# Motorized wooden road roller kit

**Who and why**
- An online brand sells build-it-yourself wooden vehicles to parents of children from about 8 years.
- It wants a road roller that a child builds in one sitting and then drives across the floor.
- Most returns come from crushed boxes, joints that won't go together, and toys that break in the hand.

**What it must do**
- Roll straight ahead at one speed, 0.15 to 0.25 m/s on a level indoor floor.
- Run on two AA cells (3 V, 14.5 x 50.5 mm each, not supplied), drawing 0.45 W while running.
- Start and stop from outside. Cells are changed without taking the toy apart.
- Survive a child's hand leaning on the cab roof with 50 N.

**Building it**
- No glue and no soldering by the child.
- Wheels can be pulled off again by hand.

**Size and mass**
- Built: at most 170 x 85 x 95 mm.
- At most 120 g without cells.
- Packed: at most 35 mm deep inside the box.

**Safety**
- EN 71-1 and EN IEC 62115.

**Volume and money**
- 20,000 kits a year.
- Shop price about USD 15, so the packed kit should cost no more than USD 4.50 to make.

**The maker**
- A sheet-cutting shop for craft kits.
- It can pay for one simple moulding tool, and has no staff for gluing or painting.

# The design

## What a leaning hand does

The hand sets the structure; the drive loads are tiny. I put the rear axle at x = 0, the drum axis at x = 92 mm and the middle of the roof at x = 22.25 mm. Of the 50 N, the drum carries 50 x 22.25 / 92 = 12.1 N and the rear axle 37.9 N, or 19 N a wheel.

The drum hangs in a frame ahead of the body, so its 12.1 N also bends the joint between them. With 32.5 mm from drum axis to joint, that is 393 N mm.

## Which end to drive

Driving the drum looks natural, but a cheap right-angle gear motor reaches 53.5 mm from its output shaft to its far end. Inside a drum on that shaft, it would need a drum of more than 107 mm, above the 95 mm height limit. Behind the drum, it needs a belt or more gears. So the motor lies between the body sides and drives two 46 mm rear wheels, and the 50 mm drum rolls freely.

The motor's 48:1 gearbox gives 90 rpm unloaded on 3 V: 0.046 x π x 90 / 60 = 0.22 m/s. On the floor I expect about 0.19 m/s. With cells the toy weighs about 1.4 N. If rolling drag is 15 % of that, the axle needs 1.4 x 0.15 x 23 = 5 N mm, against 15 N mm rated and 39 N mm at stall. Running current is 0.15 A, or 0.45 W.

## One sheet for nearly everything wooden

Thirty-five pieces in seventeen shapes are cut from basswood plywood: 2.5 mm three-ply, and 5 mm for the front panel alone. Cutting dies would need a tool for almost every shape; the laser needs none, so it stays the right process at 20,000 kits. One thickness means one stock and one slot width, from which only the front panel departs, and flat pieces pack in thin layers beside the motor, within the 35 mm. Edges stay dark and faces bare, as nobody paints.

Joints must grip without glue. Closed slots are 2.46 mm for the 2.5 mm sheet and 4.96 mm for the 5 mm one, and tabs are 0.1 mm wider than their slots. Fine slits beside notches and in many tabs let the wood yield. The kerf has to be set on a test comb for each batch, because a loose or stuck tab is a returned kit.

## A body built round the motor and the cells

The cell holder is 31.5 mm wide, so the sides stand 35 mm apart and the body is 40 mm wide. Floor and deck leave a 23.4 mm bay for the 22.5 mm gearbox. A plywood cheek carries the motor on two M2.5 x 25 bolts with lock nuts.

The holder is taped on the deck. The cab has no rear wall, so the cells lift over the holder's end wall and come out at the back. A knife switch on the holder's rear wall has a 9 mm knob that stands out behind the tail.

## The shaft that ends inside the wall

The motor's shaft is 36.8 mm long, so each tip reaches 18.4 mm from the middle, only 0.9 mm into the side panel. A wheel cannot sit on it directly. A steel through-axle would need its own bearings and gear, which all add cost. Instead, a moulded HDPE hub extends each shaft end through a 9 mm clearance hole, and two pegs turn the wheel. This is where the one tool goes: 40,000 identical hubs a year.

Laser and mould scatter is too large for a smooth press fit, so small ribs crush to size in the shaft socket and in the wheel's bore.

With 19 N on a wheel, the shaft's flats see 19 x 16.35 / 9.95 = 31 MPa, about half of acetal's yield. With the hand at a rear corner of the roof, one wheel takes up to 50 x 87 / 92 x 46.75 / 53.5 = 41 N, and 68 MPa is about the yield. If the shaft gives by 0.4 mm there, the hub's sleeve meets the side panel, which then helps. If a load test shows that this comes too late, the 9 mm hole must be smaller.

## Holding the drum frame to the nose

A 2.3 mm screw in the edge of a 2.5 mm sheet has 0.1 mm of wood left on each face, so I don't let it carry 393 N mm. Instead, the front panel and the frame's rear crossbar are one piece. Its foot straddles a neck of the floor, and a wider floor head lies in front. The panel's top leans on the deck's edge. With 25.9 mm between floor and deck, the pull on the head is 393 / 25.9 = 15 N as a plain couple. The foot also pries on the sides' lower front edges, so I allow 23 N on each half of the head, an estimate to be tested. With the hand on the roof's front edge that grows to 41 N, which bends each half with 41 x 3.75 / 15 = 10 MPa, or 30 if only the core ply's grain runs that way, of the 60 or so that basswood bears. One 2.3 x 16 screw only keeps the top in place.

The panel's face grain stands upright, because the moment bends it that way: at most 698 / 146 = 5 MPa over its 35 mm width, again with the hand on the front edge.

The weak spot is further out. Each rail hangs on one 10 mm high tab and twists it with 197 N mm. In 2.5 mm sheet that would give 197 / (0.282 x 10 x 2.5²) = 11 MPa of shear, and 9 MPa in the 12 mm high neck of the crossbar. Basswood bears about 7, so the toy would break under the hand. A hand on the roof's front edge, at x = 39.5 mm, puts 50 x 39.5 / 92 = 21.5 N on the drum and 349 N mm on each tab, which at 4 mm would still see 8 MPa. So the front panel is the one piece cut from 5 mm, though that means a second stock and second slot width. Its tabs then see 349 / (0.246 x 10 x 5²) = 5.7 MPa and its necks 349 / (0.256 x 12 x 5²) = 4.5 MPa. The added 2.5 mm stands ahead of the sides, and the drum sits 1.25 mm further forward.

The nose also sinks as the crossbar twists. At 2.5 mm I would expect most of its 4 mm ground clearance to go with the hand on the roof's middle. The 5 mm tabs are 6.5 times as stiff, which leaves 4 / 6.5 x 349 / 197 = 1.1 mm even at the front edge, plus the joints' play. The margin in the tabs is thin, and holds only with the hand midway between the sides. At a front corner, the nearer rail takes up to (36.75 + 20) / 73.5 = 77 % of the drum's load. Its tab would see 8.8 MPa and its neck 7, so both must become higher. Then, before release, a built toy must bear 50 N on its roof, front edge and corners included.

## A drum that turns on flat wood

A dowel or steel pin is another item to buy and bore for. The axle is instead a level beam, with a short upright stub halved into each end. Their edges lie on a 12.3 mm circle inside 13 mm disc holes, which leaves 0.7 mm of play. Ears on the stubs keep the drum between them with 1 mm at each end. Four ribs and twelve slats join the two discs. The slats end below the rims, so the discs do the rolling.

## Leads

Red and black leads of 1.1 mm run from the holder's front contacts to the motor. They are soldered at both ends before packing. The deck's front left corner is cut away, so the soldered set drops in without threading. The switch sits between the two cells. The instructions must say alkaline cells only, as their own resistance limits the current of a short circuit. Some child will still fit rechargeable cells. Their 2.4 V across a shorted loop of roughly 0.4 ohm would drive 6 A, which could make the leads burning hot. So a flat resettable fuse under the holder joins the plus contact to the red lead. It carries 1.2 A, above the 0.7 A or so of a stalled motor, and trips from 2.7 A. Before release a test must show that it carries the motor's start, trips on a short and doesn't itself get too hot between holder and deck.

## Building and taking apart

1. Bolt the motor to its cheek and stand it in the floor.
2. Add deck, tail panel and holder, then stand the front panel over the floor's neck.
3. Lower each side beside the panel's ear and press it on the tabs. Drive the screw.
4. Press in windscreen and roof, then push on hubs and wheels.
5. Press on the first rail, and add front crossbar, stub and beam.
6. Build the drum and slide it over the beam. Close with the second stub and rail.

Friction alone keeps hubs and wheels on, so they should pull off again by hand.

## Check against the brief

- **Size, 170 x 85 x 95 mm:** met, 156.3 x 76 x 83.5 mm including the switch knob.
- **Mass, 120 g:** met; nominal 100 g, and my sum over the pieces gives about 93 g in basswood, or 111 g in common plywood.
- **Packed depth, 35 mm:** met by calculation; with its 36.8 mm shaft lying flat, the gearbox is the thickest item at 22.5 mm, and two layers of sheet, one of them with the 5 mm front panel, add 7.5 mm. The box itself is not designed yet, and needs a crush test.
- **Speed, 0.15 to 0.25 m/s:** met by calculation at 3 V, 0.19 on the floor and 0.22 unloaded; it falls as the cells run down.
- **Two AA cells:** met, the holder is 54.5 x 29.5 mm inside and takes both with their springs.
- **0.45 W while running:** to be tested; the motor's 0.15 A at 3 V gives just that, with no margin.
- **One speed:** met, the switch is only on or off.
- **Straight ahead:** to be tested; both wheels sit on one shaft and nothing steers.
- **Outside switch, cell change:** met; the knob is behind the tail, and a 14.5 mm cell has 26.8 mm between end wall and roof to come out.
- **50 N on the roof:** not met yet; by calculation the rail tabs see 5.7 of the 7 MPa that basswood bears, with the hand on the middle of the front edge, but up to 8.8 at its corners, so tabs and necks must become higher before the load test. That test must also cover the rear corners, where the motor's shaft reaches about its yield. The nose sinks by about 1 mm of its 4 mm ground clearance.
- **No glue or soldering by the child:** met; the foam tape sticks by itself.
- **Buildable at 8 years:** to be tested. I estimate about 50 N to seat a hub and 60 N for a wheel, up to 90 N at the tight end. Whether one sitting is enough must be timed with children.
- **Wheels off by hand:** to be tested, as polyethylene relaxes and the grip falls with time.
- **EN 71-1, EN IEC 62115:** to be tested, above all with the motor stalled and with the leads shorted.
- **20,000 a year:** not shown; no wooden piece needs a tool, but the laser time for 35 x 20,000 = 700,000 pieces must be worked out.
- **USD 4.50:** not costed. One sheet for all but the front panel, the plywood drum axle, the motor's own shaft as rear axle and the single mould serve it; the second stock and the fuse add cost. Parts, laser time, soldering and packing must be priced before release.

design.py (build123d, millimetres) builds the pieces and their assembly, and ends with product, the parts list, where each made piece names the folder of its shop programs. Its other words: bodies: what moves as one, the first standing still; joins: how the copies of a body hold; joints: a tree, each at 0 in the pose drawn; stops: copies that meet at the end of a range; couples: gears, screws, belts and cables; rolls: how it runs on the floor; cables: drawn only; order: each copy with the way it comes from, and how far; show: about six seconds of the product at work; along: threaded on before the wire is fixed; yearly: how many are made in a year; spec: the ratings, loads, sizes and flows of such a product; drives: what moves each axis; tolerances: datums, sizes and fits that matter, by piece. Part 1 of 2:

FILE: design.py
"""Plywood road roller kit: a cab on two driven disc wheels, pushing a slatted drum. X forward from the rear axle, Z up."""
import math

from build123d import *


# Plywood and its press joints
PLY = 2.5  # the batch's measured thickness, which every slot but the front panel's follows
FRONT_PLY = 5  # the front panel alone is thicker, as the drum frame twists its tabs
GRIP = 0.1  # a tab is this much wider than its slot or notch; the kerf is set for it on a test comb
SLOT = PLY - 0.04  # a slot is a little narrower than the sheet
FRONT_SLOT = FRONT_PLY - 0.04
LEAD_IN = 0.3
TAB = 8  # split tab of the body and of the drum's ribs
FINGER = 6  # plain tab in an edge notch
SLIT = 0.3  # relief slits let tabs and notches yield
SLIT_DEPTH, SLIT_OFFSET = 5, 2.3  # beside a notch
SPLIT_PITCH, SPLIT_ROOT, SPLIT_HOOK = 2.8, 2, 1.8  # the two L-shaped slits of a split tab
SCORE_WIDTH, SCORE_DEPTH = 0.3, 0.3

# Body
BODY_WIDTH = 40
INNER_WIDTH = BODY_WIDTH - 2 * PLY
AXLE_Z = 23
SILL_Z, ROOF_Z, KNEE_Z = 4, 83.5, 42
TAIL_X, CAB_X, BROW_X, NOSE_X = -17, 5, 39.5, 59.5
TAIL_Z, WAIST_Z = 37.5, 45.8
LEAN = math.degrees(math.atan2(NOSE_X - BROW_X, ROOF_Z - KNEE_Z))
ROOF_TAB = 13.5
ROOF_X = (CAB_X + BROW_X) / 2
SCREEN_LENGTH, SCREEN_MIDDLE, SCREEN_TAB_PITCH = 42.7, 22, 24.8  # along the slope, from the knee
SCREEN_WINDOW = (30, 18)
FRONT_TOP_Z, FRONT_TAB_Z = 41, 33
CORNER = 2
WINDOW_X, WINDOW_LOW_Z, WINDOW_TOP_Z, PILLAR = 16.5, 46.8, 71.7, 12
DOOR_MARGIN, DOOR_FRONT_X, DOOR_LOW_Z, ARCH_R = 4, 52, 18.7, 25
BAY = 23.4  # between floor and deck: clears the gear motor, and its nuts across their corners
FLOOR_Z, DECK_Z = AXLE_Z - (BAY + PLY) / 2, AXLE_Z + (BAY + PLY) / 2  # middle planes
SHELF_TAB_X = (-6, 44.5)  # the rear pair is behind the wheels
SHELF_REAR_X, SHELF_FRONT_X = -15, NOSE_X - PLY
LAP_WIDTH, LAP_HEAD = 20, 6  # the front panel straddles a neck of the floor, whose head holds its foot against the drum's moment
LEAD_NOTCH = (6.5, 9)  # way for the leads at the deck's front left corner
CHEEK_X, CHEEK_TAB_X, CHEEK_TAB = (-10, 29), (-2, 20.6), 10

# Screws
SCREW_D, SCREW_PITCH, SCREW_CLEAR = 2.3, 0.8, 2.5
PANEL_SCREW_HEAD = 5.2
PANEL_SCREW_LENGTH = 16  # over four diameters of it are in the deck
SCREW_SLOT = (PANEL_SCREW_LENGTH - FRONT_PLY + 1, 1.6)  # pilot in the deck's edge, as wide as the screw's core; the frame's load does not pull on it
BOLT_D, BOLT_LENGTH, BOLT_CLEAR = 2.5, 25, 2.7  # ISO 7045 M2.5
NUT_FLATS, NUT_HEX, NUT_COLLAR_D, NUT_HEIGHT = 5, 2, 4.7, 2.75  # ISO 10511 M2.5 lock nut

# Rear wheels
WHEEL_D, LUGS, LUG_WIDTH, LUG_HEIGHT, LUG_ROUND = 2 * AXLE_Z, 16, 3.6, 1, 0.6
WHEEL_Y = 25.5  # inner face
WHEEL_TURN = 80
PEG_R, PEG_HOLE = 5.5, 1.8
OUTPUT_D, OUTPUT_FLATS, OUTPUT_LENGTH = 5.4, 3.6, 36.8  # the TT gear motor's double-flat output shaft
OUTPUT_HOLE = (1.9, 7)  # the blind screw hole in each of its ends, unused
SOCKET_PLAY, NOSE_PLAY = 0.1, 0.2  # between their ribs, socket and nose stand clear of shaft and wheel
SOCKET_GRIP, NOSE_GRIP = 0.2, 0.3  # their crush ribs are this much tight on the diameter, and yield to the size that they meet
SEAT_GRIP, NOSE_BAND = 0.08, 0.5  # the wheel's round seat at the nose's root
CRUSH_R, CRUSH_RAMP = 0.4, 0.6  # a crush rib's radius and lead-in
SOCKET_DEPTH, SOCKET_RIB_LENGTH = 6, 4.5
HUB_D, HUB_FLANGE, HUB_SLEEVE_D, HUB_CORE_D = 15, 2, 8.2, 3.2
HUB_LENGTH = WHEEL_Y - OUTPUT_LENGTH / 2 + SOCKET_DEPTH  # the socket's floor stops on the shaft's tip
PEG_D, PEG_LENGTH = PEG_HOLE - 0.2, 1.6
WHEEL_BORE, CAP_HEAD, CAP_EYE = 6, 1.2, 1.2  # the hub's nose stands out of the wheel as a cap
BORE_TOLERANCE = 0.12  # each way, as the laser cuts it
AXLE_HOLE = 9  # it clears the hub's sleeve: the gearbox is the bearing, and the sides back it only under a leaning hand
DRAFT = 0.5

# Drum
DRUM_D, DRUM_LENGTH, DRUM_HOLE = 50, 50, 13
DRUM_Z = DRUM_D / 2
SLATS, SLAT_R, SLAT_WIDTH, SLAT_TAB = 12, 21.5, 11, 5.5  # SLAT_R: to the inner face
BUMP, BUMP_FROM, BUMP_TO = 0.2, 0.9, 2.2  # on both flanks of a notch, where it pinches the slat's tab
DRUM_SLIT_DEPTH = 5.8
RIBS, RIB_R = 4, 13.25
RIB_WIDTH = 12
DRUM_TURN = 37

# Frame
FRAME_WIDTH = 76
FRAME_INNER = FRAME_WIDTH - 2 * PLY
BAR_PITCH = 32.5  # rear crossbar to drum axis to front crossbar
REAR_BAR_X = SHELF_FRONT_X + FRONT_PLY / 2
DRUM_X = REAR_BAR_X + BAR_PITCH
RAIL_HEIGHT, RAIL_BACK, RAIL_FRONT, RAIL_BOSS_D = 12.5, 39.7, 37.05, 14.5  # from the drum axis
LEG_WIDTH, LEG_DROP, LEG_GUSSET = 14, 20.5, 4
FRAME_TAB, REAR_BAR_TAB, REAR_BAR_TAB_Z = 7.5, 10, 16.5
SADDLE_Z, SADDLE_WIDTH, EAR_Z = 16, 52, 26
BEAM_WIDTH = 12  # the cross of beam and stubs runs in the drum's holes with 0.7 of play
STOP_Y, STOP_HEIGHT, STOP_LENGTH = 26, 17.5, 8  # the stubs' ears keep the drum between them
STUB_INNER_Y, HALVING_Y = 17, 27

# TT gear motor, 64.2 x 22.5 x 18.8; X from its output axis
BOX_HEIGHT, BOX_WIDTH, BOX_BACK, BOX_FRONT, BOX_WALL = 22.5, 18.8, -11.2, 25.8, 1.5
NECK_X, NECK_WIDTH = 37, 17.2
MOUNT_X, MOUNT_PITCH, MOUNT_D = CHEEK_TAB_X[1], 17.5, 3
END_LUG, END_LUG_THICK = 5, 2.5
PIP_D = 4
SHELL_SCREW_X, SHELL_SCREW_PITCH = 23.6, 10.4
MODULE, PIN_D = 0.5, 2
MOTOR_TEETH, CROWN_TEETH, PINION_TEETH, WHEEL_TEETH, FIRST_TEETH, SECOND_TEETH = 10, 24, 9, 36, 20, 25  # 24/10 x 36/9 x 25/20 x 36/9 = 48
SHIFT = 0.35
PIN_X = MODULE * (PINION_TEETH + WHEEL_TEETH) / 2
GEAR_ROOM = BOX_WIDTH / 2 - BOX_WALL - 0.1
CAN_D, CAN_FLATS, CAN_X, CAN_LENGTH, BELL_LENGTH = 20, 15, 26.5, 20.5, 4.5  # size 130 motor
TAG_X, TAG_Z, TAG_TIP_Y = 49.3, 5, 11

# Holder for two AA cells (IEC R6, 14.5 x 50.5), with a knife switch between the cells on its rear wall
HOLDER_LENGTH, HOLDER_WIDTH, HOLDER_HEIGHT, HOLDER_END, HOLDER_WALL = 57.5, 31.5, 14.5, 1.5, 1
HOLDER_X = 13
CELL_D, CELL_Y = 14.5, 7.4
CELL_HEIGHT = HOLDER_WALL + CELL_D / 2
WING_LENGTH, WING_X = 12, 13.75
TAPE, TAPE_Y = (36, 8, 2.5), 10.5  # foam tape under the holder
HOLDER_Z = DECK_Z + PLY / 2 + TAPE[2]
HOLDER_FRONT, HOLDER_BACK, CELL_Z = HOLDER_X + HOLDER_LENGTH / 2, HOLDER_X - HOLDER_LENGTH / 2, HOLDER_Z + CELL_HEIGHT
EYELET_D, EYELET_BORE, CONTACT = 3.4, 2.6, 0.3
BLADE_LENGTH, BLADE_WIDTH, BLADE_THICK, BLADE_GAP = 17, 3.6, 0.5, 2  # behind the cab
BLADE_LEAN = 50  # open, the blade leans so far past upright on its stop
BLADE_SWING = 90 + BLADE_LEAN
KNOB_R, KNOB_D, KNOB_LENGTH = 10.5, 5, 9  # it stands out behind the tail, with room for a finger above and below
LEAD_D = 1.1
FUSE = (18, 4, 0.8)  # strap-type resettable fuse, flat under the holder: holds 1.2 A, trips from 2.7 A

LOW = (Align.CENTER, Align.CENTER, Align.MIN)
FROM_LEFT = (Align.MIN, Align.CENTER)


def polar(r, angle):
    return r * math.cos(math.radians(angle)), r * math.sin(math.radians(angle))


def spot(x, y, angle):
    return Location((x, y, 0), (0, 0, angle))


def both_ends(length, across=(0,)):
    """Places at the two ends of a strip along Y, facing outward."""
    return [spot(x, side * length / 2, side * 90) for x in across for side in (-1, 1)]


def on_slope(s, inward=0):
    """The point s up the windscreen's slope from the knee."""
    return Vector(NOSE_X, KNEE_Z) + Vector(polar(s, 90 + LEAN)) - Vector(polar(inward, LEAN))


def slope_x(z, inward):
    return NOSE_X - (z - KNEE_Z) * math.tan(math.radians(LEAN)) - inward / math.cos(math.radians(LEAN))


def tab(width):
    """A tab along +X from a shoulder at the origin, with lead-in corners."""
    with BuildSketch(mode=Mode.PRIVATE) as sketch:
        Rectangle(PLY, width + GRIP, align=FROM_LEFT)
        chamfer(sketch.vertices().group_by(Axis.X)[-1], LEAD_IN)
    return sketch.sketch


def tab_slits():
    """The two L-shaped slits that make a tab springy."""
    with BuildSketch(mode=Mode.PRIVATE) as sketch:
        with Locations((-SPLIT_ROOT, SPLIT_PITCH / 2 - SLIT / 2)):
            Rectangle(SPLIT_ROOT + PLY, SLIT, align=Align.MIN)
            Rectangle(SLIT, SPLIT_HOOK, align=Align.MIN)
        mirror(about=Plane.XZ)
    return sketch.sketch


def notch(width):
    """A notch for a tab in an edge that faces +X, with a relief slit on each side."""
    with BuildSketch(mode=Mode.PRIVATE) as sketch:
        Rectangle(2 * PLY, width)
        with GridLocations(0, width + 2 * SLIT_OFFSET, 1, 2):
            Rectangle(2 * SLIT_DEPTH, SLIT)
    return sketch.sketch


def door_line():
    """The door's seam, which steps round the rear wheel."""
    back, top, inward = WINDOW_X - DOOR_MARGIN, WINDOW_TOP_Z + DOOR_MARGIN, PILLAR - DOOR_MARGIN
    knee = KNEE_Z + (slope_x(KNEE_Z, inward) - DOOR_FRONT_X) / math.tan(math.radians(LEAN))
    with BuildSketch(mode=Mode.PRIVATE) as door:
        Polygon((back, AXLE_Z), (ARCH_R, AXLE_Z), (ARCH_R, DOOR_LOW_Z), (DOOR_FRONT_X, DOOR_LOW_Z), (DOOR_FRONT_X, knee), (slope_x(top, inward), top), (back, top), align=None)
        with Locations((0, AXLE_Z)):
            Circle(ARCH_R, mode=Mode.SUBTRACT)
        fillet([v for v in door.vertices() if abs(v.Y - AXLE_Z) > 1], CORNER)
    return door.face()


def side_panel(hand):
    """A body side with its outer face up: hand is 1 for the right one and -1 for the left."""
    with BuildSketch() as window:
        Polygon((WINDOW_X, WINDOW_LOW_Z), (slope_x(WINDOW_LOW_Z, PILLAR), WINDOW_LOW_Z), (slope_x(WINDOW_TOP_Z, PILLAR), WINDOW_TOP_Z), (WINDOW_X, WINDOW_TOP_Z), align=None)
        fillet(window.vertices(), CORNER)
    with BuildSketch() as outline:
        Polygon((TAIL_X, SILL_Z), (SHELF_FRONT_X, SILL_Z), (SHELF_FRONT_X, SADDLE_Z), (NOSE_X, SADDLE_Z), (NOSE_X, KNEE_Z), (BROW_X, ROOF_Z), (CAB_X, ROOF_Z), (CAB_X, WAIST_Z), (TAIL_X, TAIL_Z), align=None)
        fillet(outline.vertices().group_by(Axis.X)[0].sort_by(Axis.Y)[0], 2 * CORNER)
        add(window.sketch, mode=Mode.SUBTRACT)
        with Locations(spot(ROOF_X, ROOF_Z, 90)):
            add(notch(ROOF_TAB), mode=Mode.SUBTRACT)
        with Locations(spot(NOSE_X, FRONT_TAB_Z, 0), *[Location(on_slope(SCREEN_MIDDLE + k * SCREEN_TAB_PITCH / 2), (0, 0, LEAN)) for k in (-1, 1)]):
            add(notch(FINGER), mode=Mode.SUBTRACT)
        with Locations(*[(x, z) for x in SHELF_TAB_X for z in (FLOOR_Z, DECK_Z)]):
            Rectangle(TAB, SLOT, mode=Mode.SUBTRACT)
        with Locations((SHELF_REAR_X + PLY / 2, AXLE_Z)):  # for the tail panel
            Rectangle(SLOT, TAB, mode=Mode.SUBTRACT)
        with Locations((0, AXLE_Z)):
            Circle(AXLE_HOLE / 2, mode=Mode.SUBTRACT)
    with BuildSketch() as seam:
        add(offset(door_line(), SCORE_WIDTH / 2, mode=Mode.PRIVATE))
        add(offset(door_line(), -SCORE_WIDTH / 2, mode=Mode.PRIVATE), mode=Mode.SUBTRACT)
    with BuildPart() as panel:
        extrude(outline.sketch, PLY, dir=(0, 0, 1))
        extrude(seam.sketch.moved(Pos(0, 0, PLY)), SCORE_DEPTH, dir=(0, 0, -1), mode=Mode.SUBTRACT)
        if hand < 0:
            mirror(about=Plane.YZ, mode=Mode.REPLACE)
    return panel.part


def make_right_side():
    return side_panel(1)


def make_left_side():
    return side_panel(-1)


def make_roof():
    with BuildPart() as roof:
        with BuildSketch():
            Rectangle(BROW_X - CAB_X, INNER_WIDTH)
            with Locations(*both_ends(INNER_WIDTH)):
                add(tab(ROOF_TAB))
        extrude(amount=PLY)
    return roof.part


def make_windscreen():
    with BuildPart() as screen:
        with BuildSketch():
            Rectangle(SCREEN_LENGTH, INNER_WIDTH)
            RectangleRounded(*SCREEN_WINDOW, CORNER, mode=Mode.SUBTRACT)
            with Locations(*both_ends(INNER_WIDTH, (-SCREEN_TAB_PITCH / 2, SCREEN_TAB_PITCH / 2))):
                add(tab(FINGER))
        extrude(amount=PLY)
    return screen.part


def make_front_panel():
    """The body's nose, whose foot spreads into the frame's rear crossbar with an ear for each rail. X is the height above the floor."""
    # Panel and crossbar are one piece, so the drum's moment is held between floor and deck
    with BuildPart() as panel:
        with BuildSketch() as outline:
            with Locations((SILL_Z, 0)):
                Rectangle(EAR_Z - SILL_Z, FRAME_INNER, align=FROM_LEFT)
            with Locations((SADDLE_Z, 0)):
                Rectangle(EAR_Z, SADDLE_WIDTH, align=FROM_LEFT, mode=Mode.SUBTRACT)
            fillet(outline.vertices().group_by(Axis.X)[-1].sort_by(Axis.Y)[1:3], CORNER)
            with Locations((SADDLE_Z, 0)):
                Rectangle(FRONT_TOP_Z - SADDLE_Z, INNER_WIDTH, align=FROM_LEFT)
            Rectangle(FLOOR_Z + PLY / 2, LAP_WIDTH, align=FROM_LEFT, mode=Mode.SUBTRACT)
            chamfer(outline.vertices().group_by(Axis.X)[0].sort_by(Axis.Y)[1:3], 2 * LEAD_IN)
            with Locations(*both_ends(INNER_WIDTH, (FRONT_TAB_Z,))):
                add(tab(FINGER))
            with Locations(*both_ends(FRAME_INNER, (REAR_BAR_TAB_Z,))):
                add(tab(REAR_BAR_TAB))
                with GridLocations(0, SPLIT_PITCH, 1, 2):  # these slits end at the shoulder and leave the twisted root whole
                    Rectangle(PLY, SLIT, align=FROM_LEFT, mode=Mode.SUBTRACT)
            with Locations((DECK_Z, 0)):
                Circle(SCREW_CLEAR / 2, mode=Mode.SUBTRACT)
        extrude(amount=FRONT_PLY)
    return panel.part


def shelf():
    """What deck and floor share: four split tabs and the motor cheek's slots."""
    with BuildSketch(mode=Mode.PRIVATE) as sketch:
        with Locations((SHELF_REAR_X, 0)):
            Rectangle(SHELF_FRONT_X - SHELF_REAR_X, INNER_WIDTH, align=FROM_LEFT)
        with Locations(*both_ends(INNER_WIDTH, SHELF_TAB_X)):
            add(tab(TAB))
            add(tab_slits(), mode=Mode.SUBTRACT)
        with Locations(*[(x, -(BOX_WIDTH + PLY) / 2) for x in CHEEK_TAB_X]):
            Rectangle(CHEEK_TAB, SLOT, mode=Mode.SUBTRACT)
    return sketch.sketch


def make_deck():
    with BuildPart() as deck:
        with BuildSketch():
            add(shelf())
            with Locations(spot(SHELF_FRONT_X, 0, 180)):
                Rectangle(*SCREW_SLOT, align=FROM_LEFT, mode=Mode.SUBTRACT)
            with Locations((SHELF_FRONT_X, INNER_WIDTH / 2)):
                RectangleRounded(2 * LEAD_NOTCH[0], 2 * LEAD_NOTCH[1], 1, mode=Mode.SUBTRACT)
        extrude(amount=PLY)
    return deck.part


def make_floor():
    with BuildPart() as floor:
        with BuildSketch() as outline:
            add(shelf())
            with Locations((SHELF_FRONT_X, 0)):
                Rectangle(FRONT_SLOT, LAP_WIDTH, align=FROM_LEFT)
            with Locations((SHELF_FRONT_X + FRONT_SLOT, 0)):
                Rectangle(LAP_HEAD, INNER_WIDTH, align=FROM_LEFT)
            fillet(outline.vertices().group_by(Axis.X)[-1], CORNER)
        extrude(amount=PLY)
    return floor.part


def make_tail_panel():
    # It closes and squares the tail; the gear motor's end lug passes through it with play
    with BuildPart() as panel:
        with BuildSketch():
            Rectangle(BAY - 0.6, INNER_WIDTH)
            with Locations(*both_ends(INNER_WIDTH)):
                add(tab(TAB))
                add(tab_slits(), mode=Mode.SUBTRACT)
            Rectangle(END_LUG + 1, 2 * END_LUG_THICK + 1, mode=Mode.SUBTRACT)
        extrude(amount=PLY)
    return panel.part


def make_motor_cheek():
    # Holes for the TT gear motor: output shaft, locating pip, and two mounting holes 17.5 apart
    with BuildPart() as cheek:
        with BuildSketch():
            with Locations((CHEEK_X[0], 0)):
                Rectangle(CHEEK_X[1] - CHEEK_X[0], BAY, align=FROM_LEFT)
            with Locations(*both_ends(BAY, CHEEK_TAB_X)):
                add(tab(CHEEK_TAB))
            Circle(OUTPUT_D / 2 + 0.8, mode=Mode.SUBTRACT)
            with Locations((PIN_X, 0)):
                Circle(PIP_D / 2 + 0.2, mode=Mode.SUBTRACT)
            with Locations((MOUNT_X, -MOUNT_PITCH / 2), (MOUNT_X, MOUNT_PITCH / 2)):
                Circle(BOLT_CLEAR / 2, mode=Mode.SUBTRACT)
        extrude(amount=PLY)
    return cheek.part


def make_wheel():
    with BuildSketch() as lug:
        Circle(WHEEL_D / 2)
        Rectangle(WHEEL_D, LUG_WIDTH, align=FROM_LEFT, mode=Mode.INTERSECT)
        fillet(lug.vertices().filter_by(lambda v: v.X > 1 and abs(v.Y) > 1), LUG_ROUND)
    with BuildPart() as wheel:
        with BuildSketch():
            Circle(WHEEL_D / 2 - LUG_HEIGHT)
            with PolarLocations(0, LUGS):
                add(lug.sketch)
            Circle(WHEEL_BORE / 2, mode=Mode.SUBTRACT)
            with PolarLocations(PEG_R, 2):
                Circle(PEG_HOLE / 2, mode=Mode.SUBTRACT)
        extrude(amount=PLY)
    return wheel.part


def make_drum_disc():
    pinch, flank = SLAT_TAB / 2, SLAT_TAB / 2 + BUMP
    with BuildSketch() as slat_notch:
        Polygon((0, 0), (2 * PLY, 0), (2 * PLY, flank), (BUMP_TO + 2 * BUMP, flank), (BUMP_TO, pinch), (BUMP_FROM, pinch), (BUMP_FROM - 2 * BUMP, flank), (0, flank), align=None)
        mirror(about=Plane.XZ)
    with BuildPart() as disc:
        with BuildSketch():
            Circle(DRUM_D / 2)
            Circle(DRUM_HOLE / 2, mode=Mode.SUBTRACT)
            with PolarLocations(SLAT_R, SLATS):
                add(slat_notch.sketch, mode=Mode.SUBTRACT)
            with PolarLocations(DRUM_D / 2, SLATS, start_angle=180 / SLATS):
                Rectangle(2 * DRUM_SLIT_DEPTH, SLIT, mode=Mode.SUBTRACT)
            with PolarLocations(RIB_R, RIBS):
                Rectangle(SLOT, TAB, mode=Mode.SUBTRACT)
        extrude(amount=PLY)
    return disc.part


def make_drum_slat():
    with BuildPart() as slat:
        with BuildSketch():
            Rectangle(SLAT_WIDTH, DRUM_LENGTH - 2 * PLY)
            with Locations(*both_ends(DRUM_LENGTH - 2 * PLY)):
                add(tab(SLAT_TAB))
        extrude(amount=PLY)
    return slat.part


def make_drum_rib():
    with BuildPart() as rib:
        with BuildSketch():
            Rectangle(RIB_WIDTH, DRUM_LENGTH - 2 * PLY)
            with Locations(*both_ends(DRUM_LENGTH - 2 * PLY)):
                add(tab(TAB))
                add(tab_slits(), mode=Mode.SUBTRACT)
        extrude(amount=PLY)
    return rib.part


def make_rail():
    """The origin is on the drum's axis."""
    edge, leg = RAIL_HEIGHT / 2, LEG_WIDTH - RAIL_BACK
    with BuildPart() as rail:
        with BuildSketch() as outline:
            Polygon((-RAIL_BACK, -LEG_DROP), (leg, -LEG_DROP), (leg, -edge - LEG_GUSSET), (leg + LEG_GUSSET, -edge), (RAIL_FRONT, -edge), (RAIL_FRONT, edge), (-RAIL_BACK, edge), align=None)
            fillet(outline.vertices().filter_by(lambda v: v.X > 0 or v.Y > 0 or v.Y < 1 - LEG_DROP), CORNER)
            Circle(RAIL_BOSS_D / 2)
            with Locations((0, 0), (BAR_PITCH, 0)):
                Rectangle(SLOT, FRAME_TAB, mode=Mode.SUBTRACT)
            with Locations((-BAR_PITCH, REAR_BAR_TAB_Z - DRUM_Z)):
                Rectangle(FRONT_SLOT, REAR_BAR_TAB, mode=Mode.SUBTRACT)
        extrude(amount=PLY)
    return rail.part


def make_front_crossbar():
    with BuildPart() as bar:
        with BuildSketch():
            Rectangle(RAIL_HEIGHT, FRAME_INNER)
            with Locations(*both_ends(FRAME_INNER)):
                add(tab(FRAME_TAB))
                add(tab_slits(), mode=Mode.SUBTRACT)
        extrude(amount=PLY)
    return bar.part


def make_drum_beam():
    """The level half of the drum's fixed axle, halved at each end into a stub."""
    with BuildPart() as beam:
        with BuildSketch() as outline:
            Rectangle(BEAM_WIDTH, FRAME_INNER)
            with Locations(*both_ends(2 * HALVING_Y)):
                Rectangle(FRAME_INNER, SLOT, align=FROM_LEFT, mode=Mode.SUBTRACT)
            chamfer(outline.vertices().filter_by(lambda v: abs(v.Y) > HALVING_Y + 1), LEAD_IN)
        extrude(amount=PLY)
    return beam.part


def make_drum_stub():
    """The upright half of the drum's axle at one end; X is the distance from the middle of the drum."""
    with BuildPart() as stub:
        with BuildSketch() as outline:
            with Locations((STUB_INNER_Y, 0)):
                Rectangle(FRAME_INNER / 2 - STUB_INNER_Y, BEAM_WIDTH, align=FROM_LEFT)
            with Locations((STOP_Y, 0)):
                Rectangle(STOP_LENGTH, STOP_HEIGHT, align=FROM_LEFT)
            ear_tips = outline.vertices().filter_by(lambda v: abs(v.Y) > BEAM_WIDTH / 2 + 1).group_by(Axis.X)
            chamfer(ear_tips[-1], (STOP_HEIGHT - BEAM_WIDTH) / 2 - 0.25)
            fillet(outline.vertices().filter_by(lambda v: abs(v.Y) > STOP_HEIGHT / 2 - 0.1 and v.X > STOP_Y + 1), 5)
            Rectangle(2 * HALVING_Y, SLOT, mode=Mode.SUBTRACT)
            chamfer(outline.vertices().group_by(Axis.X)[0], LEAD_IN)
            with Locations((FRAME_INNER / 2, 0)):
                add(tab(FRAME_TAB))
                add(tab_slits(), mode=Mode.SUBTRACT)
        extrude(amount=PLY)
    return stub.part


def crush_rib(length):
    """A round rib along Z that runs out in a ramp."""
    with BuildPart(mode=Mode.PRIVATE) as rib:
        with BuildSketch(Plane.XZ):
            Polygon((0, 0), (CRUSH_R, 0), (CRUSH_R, length - CRUSH_RAMP), (CRUSH_R - LEAD_IN, length), (0, length), align=None)
        revolve()
    return rib.part


def make_wheel_hub():
    """It is pushed on the motor's shaft. The wheel lies on the face at z = 0, is gripped by the nose's ribs and is turned by the two pegs."""
    # The socket has the sizes of the TT gear motor's shaft, 5.4 with flats of 3.6
    tight, free = (WHEEL_BORE + SEAT_GRIP) / 2, (WHEEL_BORE - NOSE_PLAY) / 2
    nose_rib, socket_rib = crush_rib(PLY), crush_rib(SOCKET_RIB_LENGTH)
    with BuildPart() as hub:
        with BuildSketch():
            Circle(HUB_D / 2)
        extrude(amount=-HUB_FLANGE)
        with BuildSketch(Plane.XY.offset(-HUB_FLANGE)):
            Circle(HUB_SLEEVE_D / 2)
        extrude(amount=HUB_FLANGE - HUB_LENGTH, taper=DRAFT)
        fillet(hub.edges().filter_by(GeomType.CIRCLE).group_by(Axis.Z)[1].sort_by(SortBy.RADIUS)[0], 0.6)
        with BuildSketch():
            with PolarLocations(PEG_R, 2):
                Circle(PEG_D / 2)
        extrude(amount=PEG_LENGTH)
        chamfer(hub.edges().group_by(Axis.Z)[-1], LEAD_IN)
        with BuildSketch(Plane.XZ):
            Polygon((0, 0), (tight, 0), (tight, NOSE_BAND), (free, NOSE_BAND + LEAD_IN), (free, PLY + CAP_HEAD), (0, PLY + CAP_HEAD), align=None)
        revolve()
        fillet(hub.edges().sort_by(Axis.Z)[-1], 0.6)
        with PolarLocations((WHEEL_BORE + NOSE_GRIP) / 2 - CRUSH_R, 3, start_angle=90):
            add(nose_rib)
        with BuildSketch(Plane.XY.offset(-HUB_LENGTH)):
            add(motor_section(OUTPUT_D + SOCKET_PLAY, OUTPUT_FLATS + SOCKET_PLAY))
        extrude(amount=SOCKET_DEPTH, mode=Mode.SUBTRACT)
        chamfer(hub.faces().sort_by(Axis.Z)[0].edges(), LEAD_IN)
        for across, angle in ((OUTPUT_FLATS, 0), (OUTPUT_D, 90)):
            with Locations(Location((0, 0, SOCKET_DEPTH - HUB_LENGTH), (180, 0, 0))):
                with PolarLocations((across - SOCKET_GRIP) / 2 + CRUSH_R, 2, start_angle=angle):
                    add(socket_rib)
        with BuildSketch(Plane.XY.offset(SOCKET_DEPTH - HUB_LENGTH)):
            Circle(HUB_CORE_D / 2)
        extrude(amount=HUB_LENGTH - SOCKET_DEPTH + PLY, taper=DRAFT, mode=Mode.SUBTRACT)
        Hole(CAP_EYE / 2)
    return hub.part


# Bought parts


def screw(d, length, head_d, head_height, flange_d=0):
    """A cross-head screw: its head on z = 0, its shank down."""
    with BuildPart() as body:
        Cylinder(head_d / 2, head_height, align=LOW)
        fillet(body.edges().sort_by(Axis.Z)[-1], 0.55 * head_height)
        if flange_d:
            Cylinder(flange_d / 2, 0.5, align=LOW)
        with BuildSketch():
            Circle(d / 2)
        extrude(amount=-length)
        chamfer(body.edges().sort_by(Axis.Z)[0], LEAD_IN)
        with BuildSketch(Plane.XY.offset(head_height)):
            with PolarLocations(0, 2, angular_range=180):
                Rectangle(0.6 * head_d, 0.15 * head_d)
        extrude(amount=-0.65 * head_height, mode=Mode.SUBTRACT)
    return body.part


def make_panel_screw():
    return screw(SCREW_D, PANEL_SCREW_LENGTH, 4, 1.6, PANEL_SCREW_HEAD)


def make_motor_bolt():
    return screw(BOLT_D, BOLT_LENGTH, 5, 2.1)


def make_motor_nut():
    with BuildPart() as nut:
        with BuildSketch():
            RegularPolygon(NUT_FLATS / 2, 6, major_radius=False)
        extrude(amount=NUT_HEX)
        Cylinder(NUT_COLLAR_D / 2, NUT_HEIGHT, align=LOW)
        Hole(BOLT_D / 2)
    return nut.part


def make_shell_screw():
    return screw(1.8, 12, 3.2, 1.3)


def motor_section(d, flats):
    with BuildSketch(mode=Mode.PRIVATE) as sketch:
        Circle(d / 2)
        Rectangle(flats, d + 1, mode=Mode.INTERSECT)
    return sketch.sketch


def gearbox_shell(side):
    """One half of the gearbox: side is -1 for the right half and 1 for the left. The output axis is Y."""
    inner, face = BOX_WIDTH / 2 - BOX_WALL, Plane.XZ.offset(BOX_WIDTH / 2)
    with BuildPart() as shell:
        with BuildSketch(Plane.XZ) as outline:
            with Locations((BOX_BACK, 0)):
                Rectangle(BOX_FRONT - BOX_BACK, BOX_HEIGHT, align=FROM_LEFT)
            fillet(outline.vertices().group_by(Axis.X)[0], 4.5)
        extrude(amount=BOX_WIDTH / 2, both=True)
        with BuildSketch(Plane.YZ.offset(BOX_FRONT)):
            add(motor_section(BOX_HEIGHT - 0.1, NECK_WIDTH))
        extrude(amount=NECK_X - BOX_FRONT)
        with Locations((NECK_X - 4.5, 0, 0)):  # the motor's retaining catches
            Box(2.5, NECK_WIDTH + 3, 4.5)
        with BuildSketch(Plane.YZ.offset(CAN_X)):
            add(motor_section(CAN_D, CAN_FLATS))
        extrude(amount=CAN_LENGTH, mode=Mode.SUBTRACT)
        with BuildSketch(Plane.XZ):
            with Locations((BOX_BACK + BOX_WALL, 0)):
                RectangleRounded(28.3, BOX_HEIGHT - 2 * BOX_WALL, 4, align=FROM_LEFT)
        extrude(amount=inner, both=True, mode=Mode.SUBTRACT)
        with BuildSketch(Plane.YZ.offset(CAN_X)):
            Circle(3.3)
        extrude(amount=PIN_X - CAN_X, mode=Mode.SUBTRACT)
        with BuildSketch(face):
            with Locations((PIN_X, 0)):
                Circle(PIP_D / 2)
        extrude(amount=1.5)
        with BuildSketch(Plane.XZ):
            with Locations((PIN_X, 0)):
                Circle(PIN_D / 2)
        extrude(amount=inner + 0.8, both=True, mode=Mode.SUBTRACT)
        with BuildSketch(face):
            Circle(OUTPUT_D / 2 + 0.05)
            with Locations((MOUNT_X, -MOUNT_PITCH / 2), (MOUNT_X, MOUNT_PITCH / 2)):
                Circle(MOUNT_D / 2)
        extrude(amount=-BOX_WIDTH, mode=Mode.SUBTRACT)
        with Locations(face):
            with Locations((SHELL_SCREW_X, -SHELL_SCREW_PITCH / 2), (SHELL_SCREW_X, SHELL_SCREW_PITCH / 2)):
                CounterBoreHole(0.9, 1.7, 1.6, 15)
        Box(200, 100, 100, align=(Align.CENTER, Align.MIN if side < 0 else Align.MAX, Align.CENTER), mode=Mode.SUBTRACT)
        if side > 0:
            with BuildSketch(Plane.XZ):
                with Locations((BOX_BACK - END_LUG / 2, 0)):
                    Rectangle(END_LUG, END_LUG)
                    Circle(1.3, mode=Mode.SUBTRACT)
            extrude(amount=-END_LUG_THICK)
    return shell.part


def make_gearbox_right():
    return gearbox_shell(-1)


def make_gearbox_left():
    return gearbox_shell(1)


def teeth(count, shift=0.0):
    """Involute teeth of 20 degrees with 0.1 of backlash, one tooth on +X."""
    # Each flank is drawn as four straight steps
    pitch, pressure = MODULE * count / 2, math.radians(20)
    base, root, tip = pitch * math.cos(pressure), pitch + MODULE * (shift - 1.15), pitch + MODULE * (shift + 0.85)
    thick = MODULE * (math.pi / 2 + 2 * shift * math.tan(pressure)) - 0.05

    def half(r):
        a = math.acos(min(base / r, 1))
        return math.degrees(thick / 2 / pitch + math.tan(pressure) - pressure - math.tan(a) + a)

    flank = [root, max(base, (2 * root + pitch) / 3), pitch, (pitch + tip) / 2, tip]
    corners = [polar(r, 360 * k / count + way * half(r)) for k in range(count) for way in (-1, 1) for r in flank[::-way]]
    with BuildSketch(mode=Mode.PRIVATE) as sketch:
        Polygon(*corners, align=None)
    return sketch.sketch


def stepped_gear(steps, bore=0):
    """Steps (section, from, to) along Z on one bore."""
    with BuildPart() as gear:
        for section, z0, z1 in steps:
            with BuildSketch(Plane.XY.offset(z0)):
                if isinstance(section, (int, float)):
                    Circle(section / 2)
                else:
                    add(section)
            extrude(amount=z1 - z0)
        if bore:
            Hole(bore / 2, OUTPUT_LENGTH)
    return gear.part


def make_crown_gear():
    pitch_r, pitch_z = MODULE * CROWN_TEETH / 2, MODULE * MOTOR_TEETH / 2
    body = stepped_gear([(4, 4.1, GEAR_ROOM), (2 * pitch_r + 1.6, 3.1, 4.1), (teeth(PINION_TEETH, SHIFT), -1, 3.1)], PIN_D + 0.06)
    with BuildPart() as tooth:
        with BuildSketch(Plane.YZ.offset(pitch_r - 0.3)):
            Polygon((-0.1, pitch_z - 0.35), (0.1, pitch_z - 0.35), (0.5, 3.1), (-0.5, 3.1), align=None)
        extrude(amount=1)
    with BuildPart() as gear:
        add(body)
        with PolarLocations(0, CROWN_TEETH, start_angle=180 / CROWN_TEETH):
            add(tooth.part)
    return gear.part


def make_first_idler():
    return stepped_gear([(7.4, 1.6, GEAR_ROOM), (teeth(WHEEL_TEETH, -SHIFT), -0.8, 1.6), (teeth(FIRST_TEETH), -5.3, -0.8)], OUTPUT_D + 0.1)


def make_second_idler():
    return stepped_gear([(4, -3.3, -1.1), (teeth(SECOND_TEETH), -5.1, -3.3), (teeth(PINION_TEETH, SHIFT), -GEAR_ROOM, -5.1)], PIN_D + 0.06)


def make_output_gear():
    journal = BOX_WIDTH / 2 + 1
    body = stepped_gear([(motor_section(OUTPUT_D, OUTPUT_FLATS), -OUTPUT_LENGTH / 2, OUTPUT_LENGTH / 2), (OUTPUT_D, -journal, journal), (teeth(WHEEL_TEETH, -SHIFT), -GEAR_ROOM, -5.4)])
    with BuildPart() as gear:
        add(body)
        with Locations(Plane.XY.offset(OUTPUT_LENGTH / 2), Plane.YX.offset(OUTPUT_LENGTH / 2)):
            Hole(OUTPUT_HOLE[0] / 2, OUTPUT_HOLE[1])
    return gear.part


def make_gear_pin():
    with BuildPart() as pin:
        Cylinder(PIN_D / 2, BOX_WIDTH - 2 * BOX_WALL + 1.6)
    return pin.part


def make_motor_can():
    """The motor's axis is Z, from the can's front face to its back; two magnets line its round sides."""
    with BuildPart() as can:
        with BuildSketch():
            add(motor_section(CAN_D, CAN_FLATS))
        extrude(amount=CAN_LENGTH)
        with BuildSketch(Plane.XY.offset(0.6)):
            add(motor_section(CAN_D - 1.2, CAN_FLATS - 1.2))
        extrude(amount=CAN_LENGTH, mode=Mode.SUBTRACT)
        with BuildSketch(Plane.XY.offset(3)):
            add(motor_section(CAN_D - 1, CAN_FLATS - 3))
            Circle(6.7, mode=Mode.SUBTRACT)
        extrude(amount=13)
        with BuildSketch():
            Circle(3)
        extrude(amount=-1.6)
        Hole(1.02)
    return can.part


def make_end_bell():
    with BuildPart() as bell:
        with BuildSketch():
            add(motor_section(CAN_D, CAN_FLATS))
        extrude(amount=BELL_LENGTH)
        fillet(bell.edges().group_by(Axis.Z)[-1], 0.8)
        Cylinder(5, BELL_LENGTH + 1.5, align=LOW)
        Cylinder(6, BELL_LENGTH - 1, align=LOW, mode=Mode.SUBTRACT)
        Hole(1.02)
    return bell.part


def make_motor_tag():
    with BuildPart() as tag:
        with BuildSketch():
            Rectangle(TAG_TIP_Y - CAN_FLATS / 2, 2, align=FROM_LEFT)
            with Locations((TAG_TIP_Y - CAN_FLATS / 2 - 1.1, 0)):
                Circle(0.5, mode=Mode.SUBTRACT)
        extrude(amount=CONTACT / 2, both=True)
    return tag.part


def make_rotor():
    """Shaft, three-pole armature with its windings, and commutator."""
    with BuildPart() as rotor:
        with BuildSketch(Plane.XY.offset(5)):
            Circle(6.4)
            with PolarLocations(4.5, 3):
                Rectangle(3, 1.2, align=FROM_LEFT, mode=Mode.SUBTRACT)
        extrude(amount=9)
        for d, z0, z1 in ((2, -9.7, CAN_LENGTH + BELL_LENGTH + 2), (3.5, 0.7, CAN_LENGTH + BELL_LENGTH - 1.1), (8.6, 2.5, 16.5), (4.5, 18, 23)):
            with Locations((0, 0, z0)):
                Cylinder(d / 2, z1 - z0, align=LOW)
    return rotor.part


def make_motor_pinion():
    return stepped_gear([(teeth(MOTOR_TEETH), -10, -5.5)], 2)


def make_cell_holder():
    """Open tray with high end walls and four wings that clip over the cells."""
    inside = HOLDER_LENGTH - 2 * HOLDER_END
    with BuildPart() as wings:
        with BuildSketch(Plane.YZ):
            with Locations((-CELL_Y, CELL_HEIGHT), (CELL_Y, CELL_HEIGHT)):
                Circle(HOLDER_WIDTH / 2 - CELL_Y)
            with Locations((-CELL_Y, CELL_HEIGHT), (CELL_Y, CELL_HEIGHT)):
                Circle(HOLDER_WIDTH / 2 - CELL_Y - HOLDER_WALL, mode=Mode.SUBTRACT)
            Rectangle(2 * CELL_Y + 6, 3 * HOLDER_HEIGHT, mode=Mode.SUBTRACT)
        extrude(amount=inside / 2, both=True)
        with BuildSketch(Plane.XZ) as side_view:
            with Locations((-WING_X, CELL_HEIGHT), (WING_X, CELL_HEIGHT)):
                Rectangle(WING_LENGTH, 5.8, align=(Align.CENTER, Align.MIN))
            fillet(side_view.vertices().group_by(Axis.Y)[-1], 2.5)
        extrude(amount=HOLDER_WIDTH, both=True, mode=Mode.INTERSECT)
    with BuildPart() as holder:
        with BuildSketch(Plane.YZ) as end_view:
            Rectangle(HOLDER_WIDTH, HOLDER_HEIGHT, align=(Align.CENTER, Align.MIN))
            fillet(end_view.vertices().group_by(Axis.Y)[-1], 4)
            fillet(end_view.vertices().group_by(Axis.Y)[0], 1.5)
        extrude(amount=HOLDER_LENGTH / 2, both=True)
        with Locations((0, 0, HOLDER_WALL)):
            Box(inside, HOLDER_WIDTH - 2 * HOLDER_WALL, HOLDER_HEIGHT, align=LOW, mode=Mode.SUBTRACT)
        with Locations((0, 0, CELL_HEIGHT)):
            Box(inside, HOLDER_WIDTH, HOLDER_HEIGHT, align=LOW, mode=Mode.SUBTRACT)
        add(wings.part)
        with GridLocations(2 * WING_X + WING_LENGTH, 0, 2, 1):  # ribs between the cells
            Box(WING_LENGTH, 1.2, 4.5, align=LOW)
        with GridLocations(13, 0, 2, 1):
            Hole(1.5)
        with GridLocations(2 * WING_X, HOLDER_WIDTH - 6, 2, 2):  # windows under the wings
            Box(WING_LENGTH, 2.5, 2 * HOLDER_WALL, mode=Mode.SUBTRACT)
        with Locations(((inside - CONTACT) / 2, -CELL_Y), ((inside - CONTACT) / 2, CELL_Y)):  # for the solder tails
            Box(CONTACT, 2, 2 * HOLDER_WALL, mode=Mode.SUBTRACT)
        with BuildSketch(Plane.YZ):
            with Locations((-CELL_Y, CELL_HEIGHT), (CELL_Y, CELL_HEIGHT)):
                Circle(EYELET_D / 2)
        extrude(amount=HOLDER_LENGTH, both=True, mode=Mode.SUBTRACT)
        with BuildSketch(Plane.YZ.offset(-HOLDER_LENGTH / 2)):  # the open blade's stop
            with Locations(spot(CELL_Y, CELL_HEIGHT, -BLADE_LEAN)):
                with Locations((BLADE_WIDTH / 2 + 0.75, 4.5)):
                    Circle(0.75)
        extrude(amount=-BLADE_GAP - 1)
    return holder.part


def eyelet(inner, outer):
    """A hollow rivet through an end wall whose outer face is z = 0, over contacts so thick on each side."""
    with BuildPart() as rivet:
        for d, z0, z1 in ((5, -HOLDER_END - inner - 0.6, -HOLDER_END - inner), (EYELET_D, -HOLDER_END - inner, outer), (4.6, outer, outer + 0.4)):
            with Locations((0, 0, z0)):
                Cylinder(d / 2, z1 - z0, align=LOW)
        Hole(EYELET_BORE / 2)
        fillet(rivet.edges().filter_by(GeomType.CIRCLE).group_by(Axis.Z)[0], 0.45)
    return rivet.part


def make_plus_eyelet():
    """A split rivet: three prongs are turned over on the wall, round a stem with a tag. X is up."""
    under = -HOLDER_END - CONTACT
    with BuildPart() as rivet:
        for d, z0, z1 in ((5, under - 0.6, under), (EYELET_D, under, 0), (1.4, 0, 2.6)):
            with Locations((0, 0, z0)):
                Cylinder(d / 2, z1 - z0, align=LOW)
        with BuildSketch():
            Circle(EYELET_D / 2 + 0.2)
            with PolarLocations(2, 3, start_angle=-40):
                Circle(1)
        extrude(amount=CONTACT)
        with BuildSketch(Plane.XY.offset(2)):
            SlotCenterPoint((0, -1.1), (0, 0), 1)
        extrude(amount=CONTACT)
    return rivet.part


def make_minus_eyelet():
    return eyelet(2 * CONTACT, 0)


def make_jaw_eyelet():
    return eyelet(CONTACT, CONTACT)


def contact(tail):
    """A washer under an eyelet, with or without a solder tail through the holder's floor."""
    with BuildPart() as washer:
        with BuildSketch():
            Circle(4.2)
            if tail:
                Rectangle(CELL_HEIGHT + 1.6, 2, align=FROM_LEFT)
            Circle(EYELET_D / 2, mode=Mode.SUBTRACT)
        extrude(amount=CONTACT)
    return washer.part


def make_front_contact():
    return contact(tail=True)


def make_rear_contact():
    return contact(tail=False)


def make_cell_spring():
    """The conical minus contact, on a foot that is riveted down. It stands free, as the holder is empty; a cell presses it to half its length."""
    with BuildPart() as spring:
        with BuildSketch():
            Circle(3.9)
            Circle(EYELET_D / 2, mode=Mode.SUBTRACT)
        extrude(amount=CONTACT)
        with BuildLine() as path:
            Helix(1.6, 6.4, 3.4, center=(0, 0, CONTACT + 0.02), cone_angle=-14)
        with BuildSketch(Plane(path.line @ 0, z_dir=path.line % 0)):
            RegularPolygon(0.27, 6)  # round wire of 0.5
        sweep(is_frenet=True)
    return spring.part


def make_switch_pivot():
    with BuildPart() as pivot:
        under, top = -HOLDER_END - CONTACT, BLADE_GAP + BLADE_THICK
        for d, z0, z1 in ((5, under - 0.6, under), (EYELET_D, under, 0), (4.6, 0, BLADE_GAP), (2, BLADE_GAP, top), (3.4, top, top + 0.5)):
            with Locations((0, 0, z0)):
                Cylinder(d / 2, z1 - z0, align=LOW)
    return pivot.part


def make_switch_blade():
    # The small plastic knob is moulded on the blade and drawn as one piece with it
    with BuildPart() as blade:
        with BuildSketch():
            SlotCenterPoint((BLADE_LENGTH / 2 - BLADE_WIDTH / 4, 0), (0, 0), BLADE_WIDTH)
            Circle(1.02, mode=Mode.SUBTRACT)
        extrude(amount=BLADE_THICK)
        with Locations((KNOB_R, 0, BLADE_THICK)):
            Cylinder(KNOB_D / 2, KNOB_LENGTH, align=LOW)
        fillet(blade.edges().sort_by(Axis.Z)[-1], 0.8)
    return blade.part


def make_switch_jaw():
    """A round foot with a forked clip; X is up. The fork pinches the blade by 0.04."""
    low, back, front = -BLADE_WIDTH / 2, BLADE_GAP + 0.02, BLADE_GAP + BLADE_THICK - 0.02
    with BuildPart() as jaw:
        with BuildSketch():
            Circle(3.2)
            Circle(EYELET_D / 2, mode=Mode.SUBTRACT)
        extrude(amount=CONTACT)
        with BuildSketch(Plane.XZ):
            Polygon((low - 1, 0), (low - 0.6, 0), (low - 0.6, back - CONTACT), (0.8, back - CONTACT), (2, back - 0.9), (2.2, back - 0.7), (0.9, back), (low, back), (low, front), (0.9, front),
                    (2.2, front + 0.7), (2, front + 0.9), (0.8, front + CONTACT), (low - 1, front + CONTACT), align=None)
        extrude(amount=1.2, both=True)
    return jaw.part


def make_fuse():
    """Two metal straps on a polymer core, drawn as one strip."""
    with BuildPart() as fuse:
        Box(*FUSE, align=LOW)
    return fuse.part


def make_foam_tape():
    with BuildPart() as tape:
        Box(*TAPE, align=LOW)
    return tape.part


def place(origin, x_dir, z_dir):
    return Location(Plane(origin, x_dir, z_dir))


def round_drum(r, angle):
    """The place of a slat or rib whose inner face is r from the drum's axis."""
    x, z = polar(1, angle)
    return place((DRUM_X + r * x, 0, DRUM_Z + r * z), (z, 0, -x), (x, 0, z))

AHEAD, BACK, LEFT, RIGHT, UP, DOWN = (1, 0, 0), (-1, 0, 0), (0, 1, 0), (0, -1, 0), (0, 0, 1), (0, 0, -1)
SCREEN_OUT = (polar(1, LEAN)[0], 0, polar(1, LEAN)[1])
WHEEL_MARK = (polar(1, WHEEL_TURN)[0], 0, polar(1, WHEEL_TURN)[1])
DRUM_MARK = (polar(1, DRUM_TURN)[0], 0, polar(1, DRUM_TURN)[1])
SLAT_ANGLES = [DRUM_TURN + 360 * k / SLATS for k in range(SLATS)]
SWITCH_AT, BLADE_OPEN = (HOLDER_BACK - BLADE_GAP, CELL_Y, CELL_Z), (0, *polar(1, 90 - BLADE_LEAN))

if __name__ == "__main__":
    wheel, hub = make_wheel(), make_wheel_hub()
    disc, slat, rib, rail, stub = make_drum_disc(), make_drum_slat(), make_drum_rib(), make_rail(), make_drum_stub()
    bolt, nut, shell_screw, tag = make_motor_bolt(), make_motor_nut(), make_shell_screw(), make_motor_tag()
    front_contact, cell_spring, tape = make_front_contact(), make_cell_spring(), make_foam_tape()
    screen = on_slope(SCREEN_MIDDLE, PLY)
    assembly = Compound(children=[
        Location((0, 0, FLOOR_Z - PLY / 2)) * make_floor(),  # Floor-1
        Location((0, 0, DECK_Z - PLY / 2)) * make_deck(),  # Deck-1
        place((0, -INNER_WIDTH / 2, 0), AHEAD, RIGHT) * make_right_side(),  # Right side-1
        place((0, INNER_WIDTH / 2, 0), BACK, LEFT) * make_left_side(),  # Left side-1
        Location((ROOF_X, 0, ROOF_Z - PLY)) * make_roof(),  # Roof-1
        Location((screen.X, 0, screen.Y), (0, 90 - LEAN, 0)) * make_windscreen(),  # Windscreen-1
        place((SHELF_FRONT_X, 0, 0), UP, AHEAD) * make_front_panel(),  # Front panel-1
        place((SHELF_REAR_X, 0, AXLE_Z), UP, AHEAD) * make_tail_panel(),  # Tail panel-1
        place((0, -BOX_WIDTH / 2, AXLE_Z), AHEAD, RIGHT) * make_motor_cheek(),  # Motor cheek-1
        place((SHELF_FRONT_X + FRONT_PLY, 0, DECK_Z), (0, 1, 0.6), AHEAD) * make_panel_screw(),  # Panel screw-1
        place((DRUM_X + BAR_PITCH - PLY / 2, 0, DRUM_Z), UP, AHEAD) * make_front_crossbar(),  # Front crossbar-1
        *[place((DRUM_X, y, DRUM_Z), AHEAD, RIGHT) * rail for y in (-FRAME_INNER / 2, FRAME_WIDTH / 2)],  # Rail
        Location((DRUM_X, 0, DRUM_Z - PLY / 2)) * make_drum_beam(),  # Drum beam-1
        *[place((DRUM_X - PLY / 2, 0, DRUM_Z), way, AHEAD) * stub for way in (RIGHT, LEFT)],  # Drum stub
        *[place((DRUM_X, y, DRUM_Z), DRUM_MARK, RIGHT) * disc for y in (PLY - DRUM_LENGTH / 2, DRUM_LENGTH / 2)],  # Drum disc
        *[round_drum(RIB_R - PLY / 2, DRUM_TURN + 360 * k / RIBS) * rib for k in range(RIBS)],  # Drum rib
        *[round_drum(SLAT_R, angle) * slat for angle in SLAT_ANGLES],  # Drum slat
        *[place((0, s * WHEEL_Y, AXLE_Z), WHEEL_MARK, (0, s, 0)) * wheel for s in (-1, 1)],  # Wheel
        *[place((0, s * WHEEL_Y, AXLE_Z), WHEEL_MARK, (0, s, 0)) * hub for s in (-1, 1)],  # Wheel hub
        Location((0, 0, AXLE_Z)) * make_gearbox_right(),  # Gearbox right-1
        Location((0, 0, AXLE_Z)) * make_gearbox_left(),  # Gearbox left-1
        *[place((SHELL_SCREW_X, 1.6 - BOX_WIDTH / 2, AXLE_Z + k * SHELL_SCREW_PITCH / 2), AHEAD, RIGHT) * shell_screw for k in (-1, 1)],  # Shell screw
        place((PIN_X, 0, AXLE_Z), AHEAD, LEFT) * make_gear_pin(),  # Gear pin-1
        place((PIN_X, 0, AXLE_Z), AHEAD, LEFT) * make_crown_gear(),  # Crown gear-1
        place((0, 0, AXLE_Z), AHEAD, LEFT) * make_first_idler(),  # First idler-1
        place((PIN_X, 0, AXLE_Z), AHEAD, LEFT) * make_second_idler(),  # Second idler-1
        place((0, 0, AXLE_Z), WHEEL_MARK, LEFT) * make_output_gear(),  # Output gear-1
        place((CAN_X, 0, AXLE_Z), LEFT, AHEAD) * make_motor_can(),  # Motor can-1
        place((CAN_X + CAN_LENGTH, 0, AXLE_Z), LEFT, AHEAD) * make_end_bell(),  # End bell-1
        *[place((TAG_X, CAN_FLATS / 2, AXLE_Z + k * TAG_Z), LEFT, UP) * tag for k in (1, -1)],  # Motor tag
        place((CAN_X, 0, AXLE_Z), LEFT, AHEAD) * make_rotor(),  # Rotor-1
        place((CAN_X, 0, AXLE_Z), LEFT, AHEAD) * make_motor_pinion(),  # Motor pinion-1
        *[place((MOUNT_X, -BOX_WIDTH / 2 - PLY, AXLE_Z + k * MOUNT_PITCH / 2), AHEAD, RIGHT) * bolt for k in (-1, 1)],  # Motor bolt
        *[place((MOUNT_X, BOX_WIDTH / 2, AXLE_Z + k * MOUNT_PITCH / 2), AHEAD, LEFT) * nut for k in (-1, 1)],  # Motor nut
        *[Location((HOLDER_X, k * TAPE_Y, DECK_Z + PLY / 2)) * tape for k in (-1, 1)],  # Foam tape
        Location((HOLDER_X, 0, HOLDER_Z)) * make_cell_holder(),  # Cell holder-1
        Location((HOLDER_FRONT - 10.6, 3.8, HOLDER_Z - FUSE[2]), (0, 0, 30)) * make_fuse(),  # Fuse-1
        place((HOLDER_FRONT, CELL_Y, CELL_Z), UP, AHEAD) * make_plus_eyelet(),  # Plus eyelet-1
        place((HOLDER_FRONT, -CELL_Y, CELL_Z), UP, AHEAD) * make_minus_eyelet(),  # Minus eyelet-1
        *[place((HOLDER_FRONT - HOLDER_END, k * CELL_Y, CELL_Z), DOWN, BACK) * front_contact for k in (-1, 1)],  # Front contact
        place((HOLDER_BACK + HOLDER_END, -CELL_Y, CELL_Z), DOWN, AHEAD) * make_rear_contact(),  # Rear contact-1
        place((HOLDER_BACK + HOLDER_END, CELL_Y, CELL_Z), UP, AHEAD) * cell_spring,  # Cell spring-1
        place((HOLDER_FRONT - HOLDER_END - CONTACT, -CELL_Y, CELL_Z), UP, BACK) * cell_spring,  # Cell spring-2
        place((HOLDER_BACK, -CELL_Y, CELL_Z), UP, BACK) * make_jaw_eyelet(),  # Jaw eyelet-1
        place((HOLDER_BACK, -CELL_Y, CELL_Z), UP, BACK) * make_switch_jaw(),  # Switch jaw-1
        place((HOLDER_BACK, CELL_Y, CELL_Z), UP, BACK) * make_switch_pivot(),  # Switch pivot-1
        place(SWITCH_AT, BLADE_OPEN, BACK) * make_switch_blade(),  # Switch blade-1
    ])


def copies(name, count):
    return [f"{name}-{k + 1}" for k in range(count)]


def made(names, material, finish):
    return {name: {"folder": name.lower().replace(" ", "_"), "material": material, "finish": finish} for name in names}


def part_of(unit, parts):
    return {name: {"bought": unit, "material": material, "finish": finish, "grams": grams} for name, material, finish, grams in parts}


def hinge(name, moves, at, axis, **more):
    return {"name": name, "type": "hinge", "on": "chassis", "moves": moves, "at": list(at), "axis": list(axis), **more}


def mesh(follows, drive, ratio, follower, driver):
    return {"follows": follows, "drive": drive, "ratio": ratio, "between": [follower, driver], "unit": True}


def put(what, way, travel):
    return {"put": what if isinstance(what, list) else [what], "from": list(way), "travel": travel}


def lead(colour, *points):
    return {"d": LEAD_D, "finish": f"{colour} plastic", "through": [["chassis", list(at), list(way)] for at, way in points]}


WOOD = ["Floor", "Deck", "Right side", "Left side", "Roof", "Windscreen", "Front panel", "Tail panel", "Motor cheek", "Front crossbar", "Rail",
        "Drum beam", "Drum stub", "Drum disc", "Drum rib", "Drum slat", "Wheel"]
GEAR_MOTOR = part_of("TT gear motor 3 V 0.45 W with 48:1 gearbox", [
    ("Gearbox right", "ABS", "yellow plastic", 3.6), ("Gearbox left", "ABS", "yellow plastic", 3.6), ("Shell screw", "steel", "zinc steel", 0.3), ("Gear pin", "steel", "steel", 0.4),
    ("Crown gear", "acetal (POM)", "white plastic", 0.4), ("First idler", "acetal (POM)", "white plastic", 1.2), ("Second idler", "acetal (POM)", "white plastic", 0.4),
    ("Output gear", "acetal (POM)", "white plastic", 1.5), ("Motor can", "steel", "zinc steel", 10), ("End bell", "PA6", "white plastic", 1.2), ("Motor tag", "brass", "brass", 0.016),
    ("Rotor", "steel", "copper", 7.5), ("Motor pinion", "acetal (POM)", "white plastic", 0.1)])
HOLDER = part_of("holder for 2 AA cells, 3 V, with knife switch 1 A and resettable fuse 1.2 A", [
    ("Cell holder", "ABS", "#141416 plastic", 4.8), ("Plus eyelet", "brass", "brass", 0.15), ("Minus eyelet", "brass", "brass", 0.15),
    ("Front contact", "steel", "blackened steel", 0.15), ("Rear contact", "steel", "blackened steel", 0.1), ("Cell spring", "spring steel", "nickel", 0.2),
    ("Jaw eyelet", "brass", "brass", 0.15), ("Switch jaw", "phosphor bronze", "brass", 0.15), ("Switch pivot", "brass", "brass", 0.5), ("Switch blade", "brass", "nickel", 0.3),
    ("Fuse", "steel", "nickel", 0.3)])
TWICE = ("Shell screw", "Motor tag", "Front contact", "Cell spring")
SIDES = ["Right side-1", "Left side-1"]
LEAD_Z, TAIL_AT = DECK_Z + PLY / 2 + LEAD_D / 2 + 0.1, HOLDER_FRONT - HOLDER_END


def unit_copies(unit):
    return [copy for name in unit for copy in copies(name, 2 if name in TWICE else 1)]


product = {
    "name": "Plywood road roller kit",
    "yearly": 20000,
    "pieces": {
        **made(WOOD, "plywood", "plywood"),  # three-ply basswood of about 0.5 g/cm3, which is lighter than common plywood
        **made(["Wheel hub"], "HDPE", "white plastic"),
        **GEAR_MOTOR,
        **HOLDER,
        "Panel screw": {"bought": f"flange-head tapping screw {SCREW_D} x {PANEL_SCREW_LENGTH}, cross recess", "material": "steel", "finish": "nickel",
                        "threads": [{"male": True, "d": SCREW_D, "pitch": -SCREW_PITCH, "from": [0, 0, 0], "to": [0, 0, -PANEL_SCREW_LENGTH]}]},
        "Motor bolt": {"bought": "ISO7045 M2.5x25"},
        "Motor nut": {"bought": "ISO10511 M2.5"},
        "Foam tape": {"bought": "double-sided foam tape 36 x 8 x 2.5", "material": "foam", "finish": "black foam", "grams": 0.1},
    },
    "bodies": {
        "chassis": ["Floor-1"],
        "wheels": ["Output gear-1", *copies("Wheel", 2), *copies("Wheel hub", 2)],
        "drum": [*copies("Drum disc", 2), *copies("Drum rib", RIBS), *copies("Drum slat", SLATS)],
        "second idler": ["Second idler-1"],
        "first idler": ["First idler-1"],
        "crown gear": ["Crown gear-1"],
        "rotor": ["Rotor-1", "Motor pinion-1"],
        "blade": ["Switch blade-1"],
    },
    "joins": [
        # Roof, windscreen, front panel and slats sit in open notches, and the halving joints are open too: these grip on two flanks, not all round
        *[[panel, side, "press"] for panel in ("Floor-1", "Deck-1", "Tail panel-1", "Front panel-1", "Windscreen-1", "Roof-1") for side in SIDES],
        ["Motor cheek-1", "Floor-1", "press"], ["Motor cheek-1", "Deck-1", "press"], ["Floor-1", "Front panel-1", "press"],
        *[[bar, rail, "press"] for bar in ("Front panel-1", "Front crossbar-1") for rail in copies("Rail", 2)],
        *[[f"Drum stub-{k}", other, "press"] for k in (1, 2) for other in (f"Rail-{k}", "Drum beam-1")],
        *[[strip, disc, "press"] for strip in copies("Drum rib", RIBS) + copies("Drum slat", SLATS) for disc in copies("Drum disc", 2)],
        *[[f"Wheel hub-{k}", other, "press"] for k in (1, 2) for other in ("Output gear-1", f"Wheel-{k}")],
        # The tape sticks by its own pressure-sensitive coat; no glue is applied
        *[[tape, other, "glue"] for tape in copies("Foam tape", 2) for other in ("Deck-1", "Cell holder-1")],
    ],
    "joints": [
        hinge("rear axle", "wheels", (0, 0, AXLE_Z), LEFT),
        hinge("drum", "drum", (DRUM_X, 0, DRUM_Z), LEFT),
        hinge("second idler", "second idler", (PIN_X, 0, AXLE_Z), LEFT),
        hinge("first idler", "first idler", (0, 0, AXLE_Z), LEFT),
        hinge("crown gear", "crown gear", (PIN_X, 0, AXLE_Z), LEFT),
        hinge("rotor", "rotor", (CAN_X, 0, AXLE_Z), AHEAD),
        hinge("switch", "blade", SWITCH_AT, AHEAD, range=[0, BLADE_SWING], holds_by=["Switch blade-1", "Switch pivot-1"]),
    ],
    "stops": [{"joint": "switch", "at": 0, "between": ["Switch blade-1", "Cell holder-1"]}, {"joint": "switch", "at": BLADE_SWING, "between": ["Switch blade-1", "Switch jaw-1"]}],
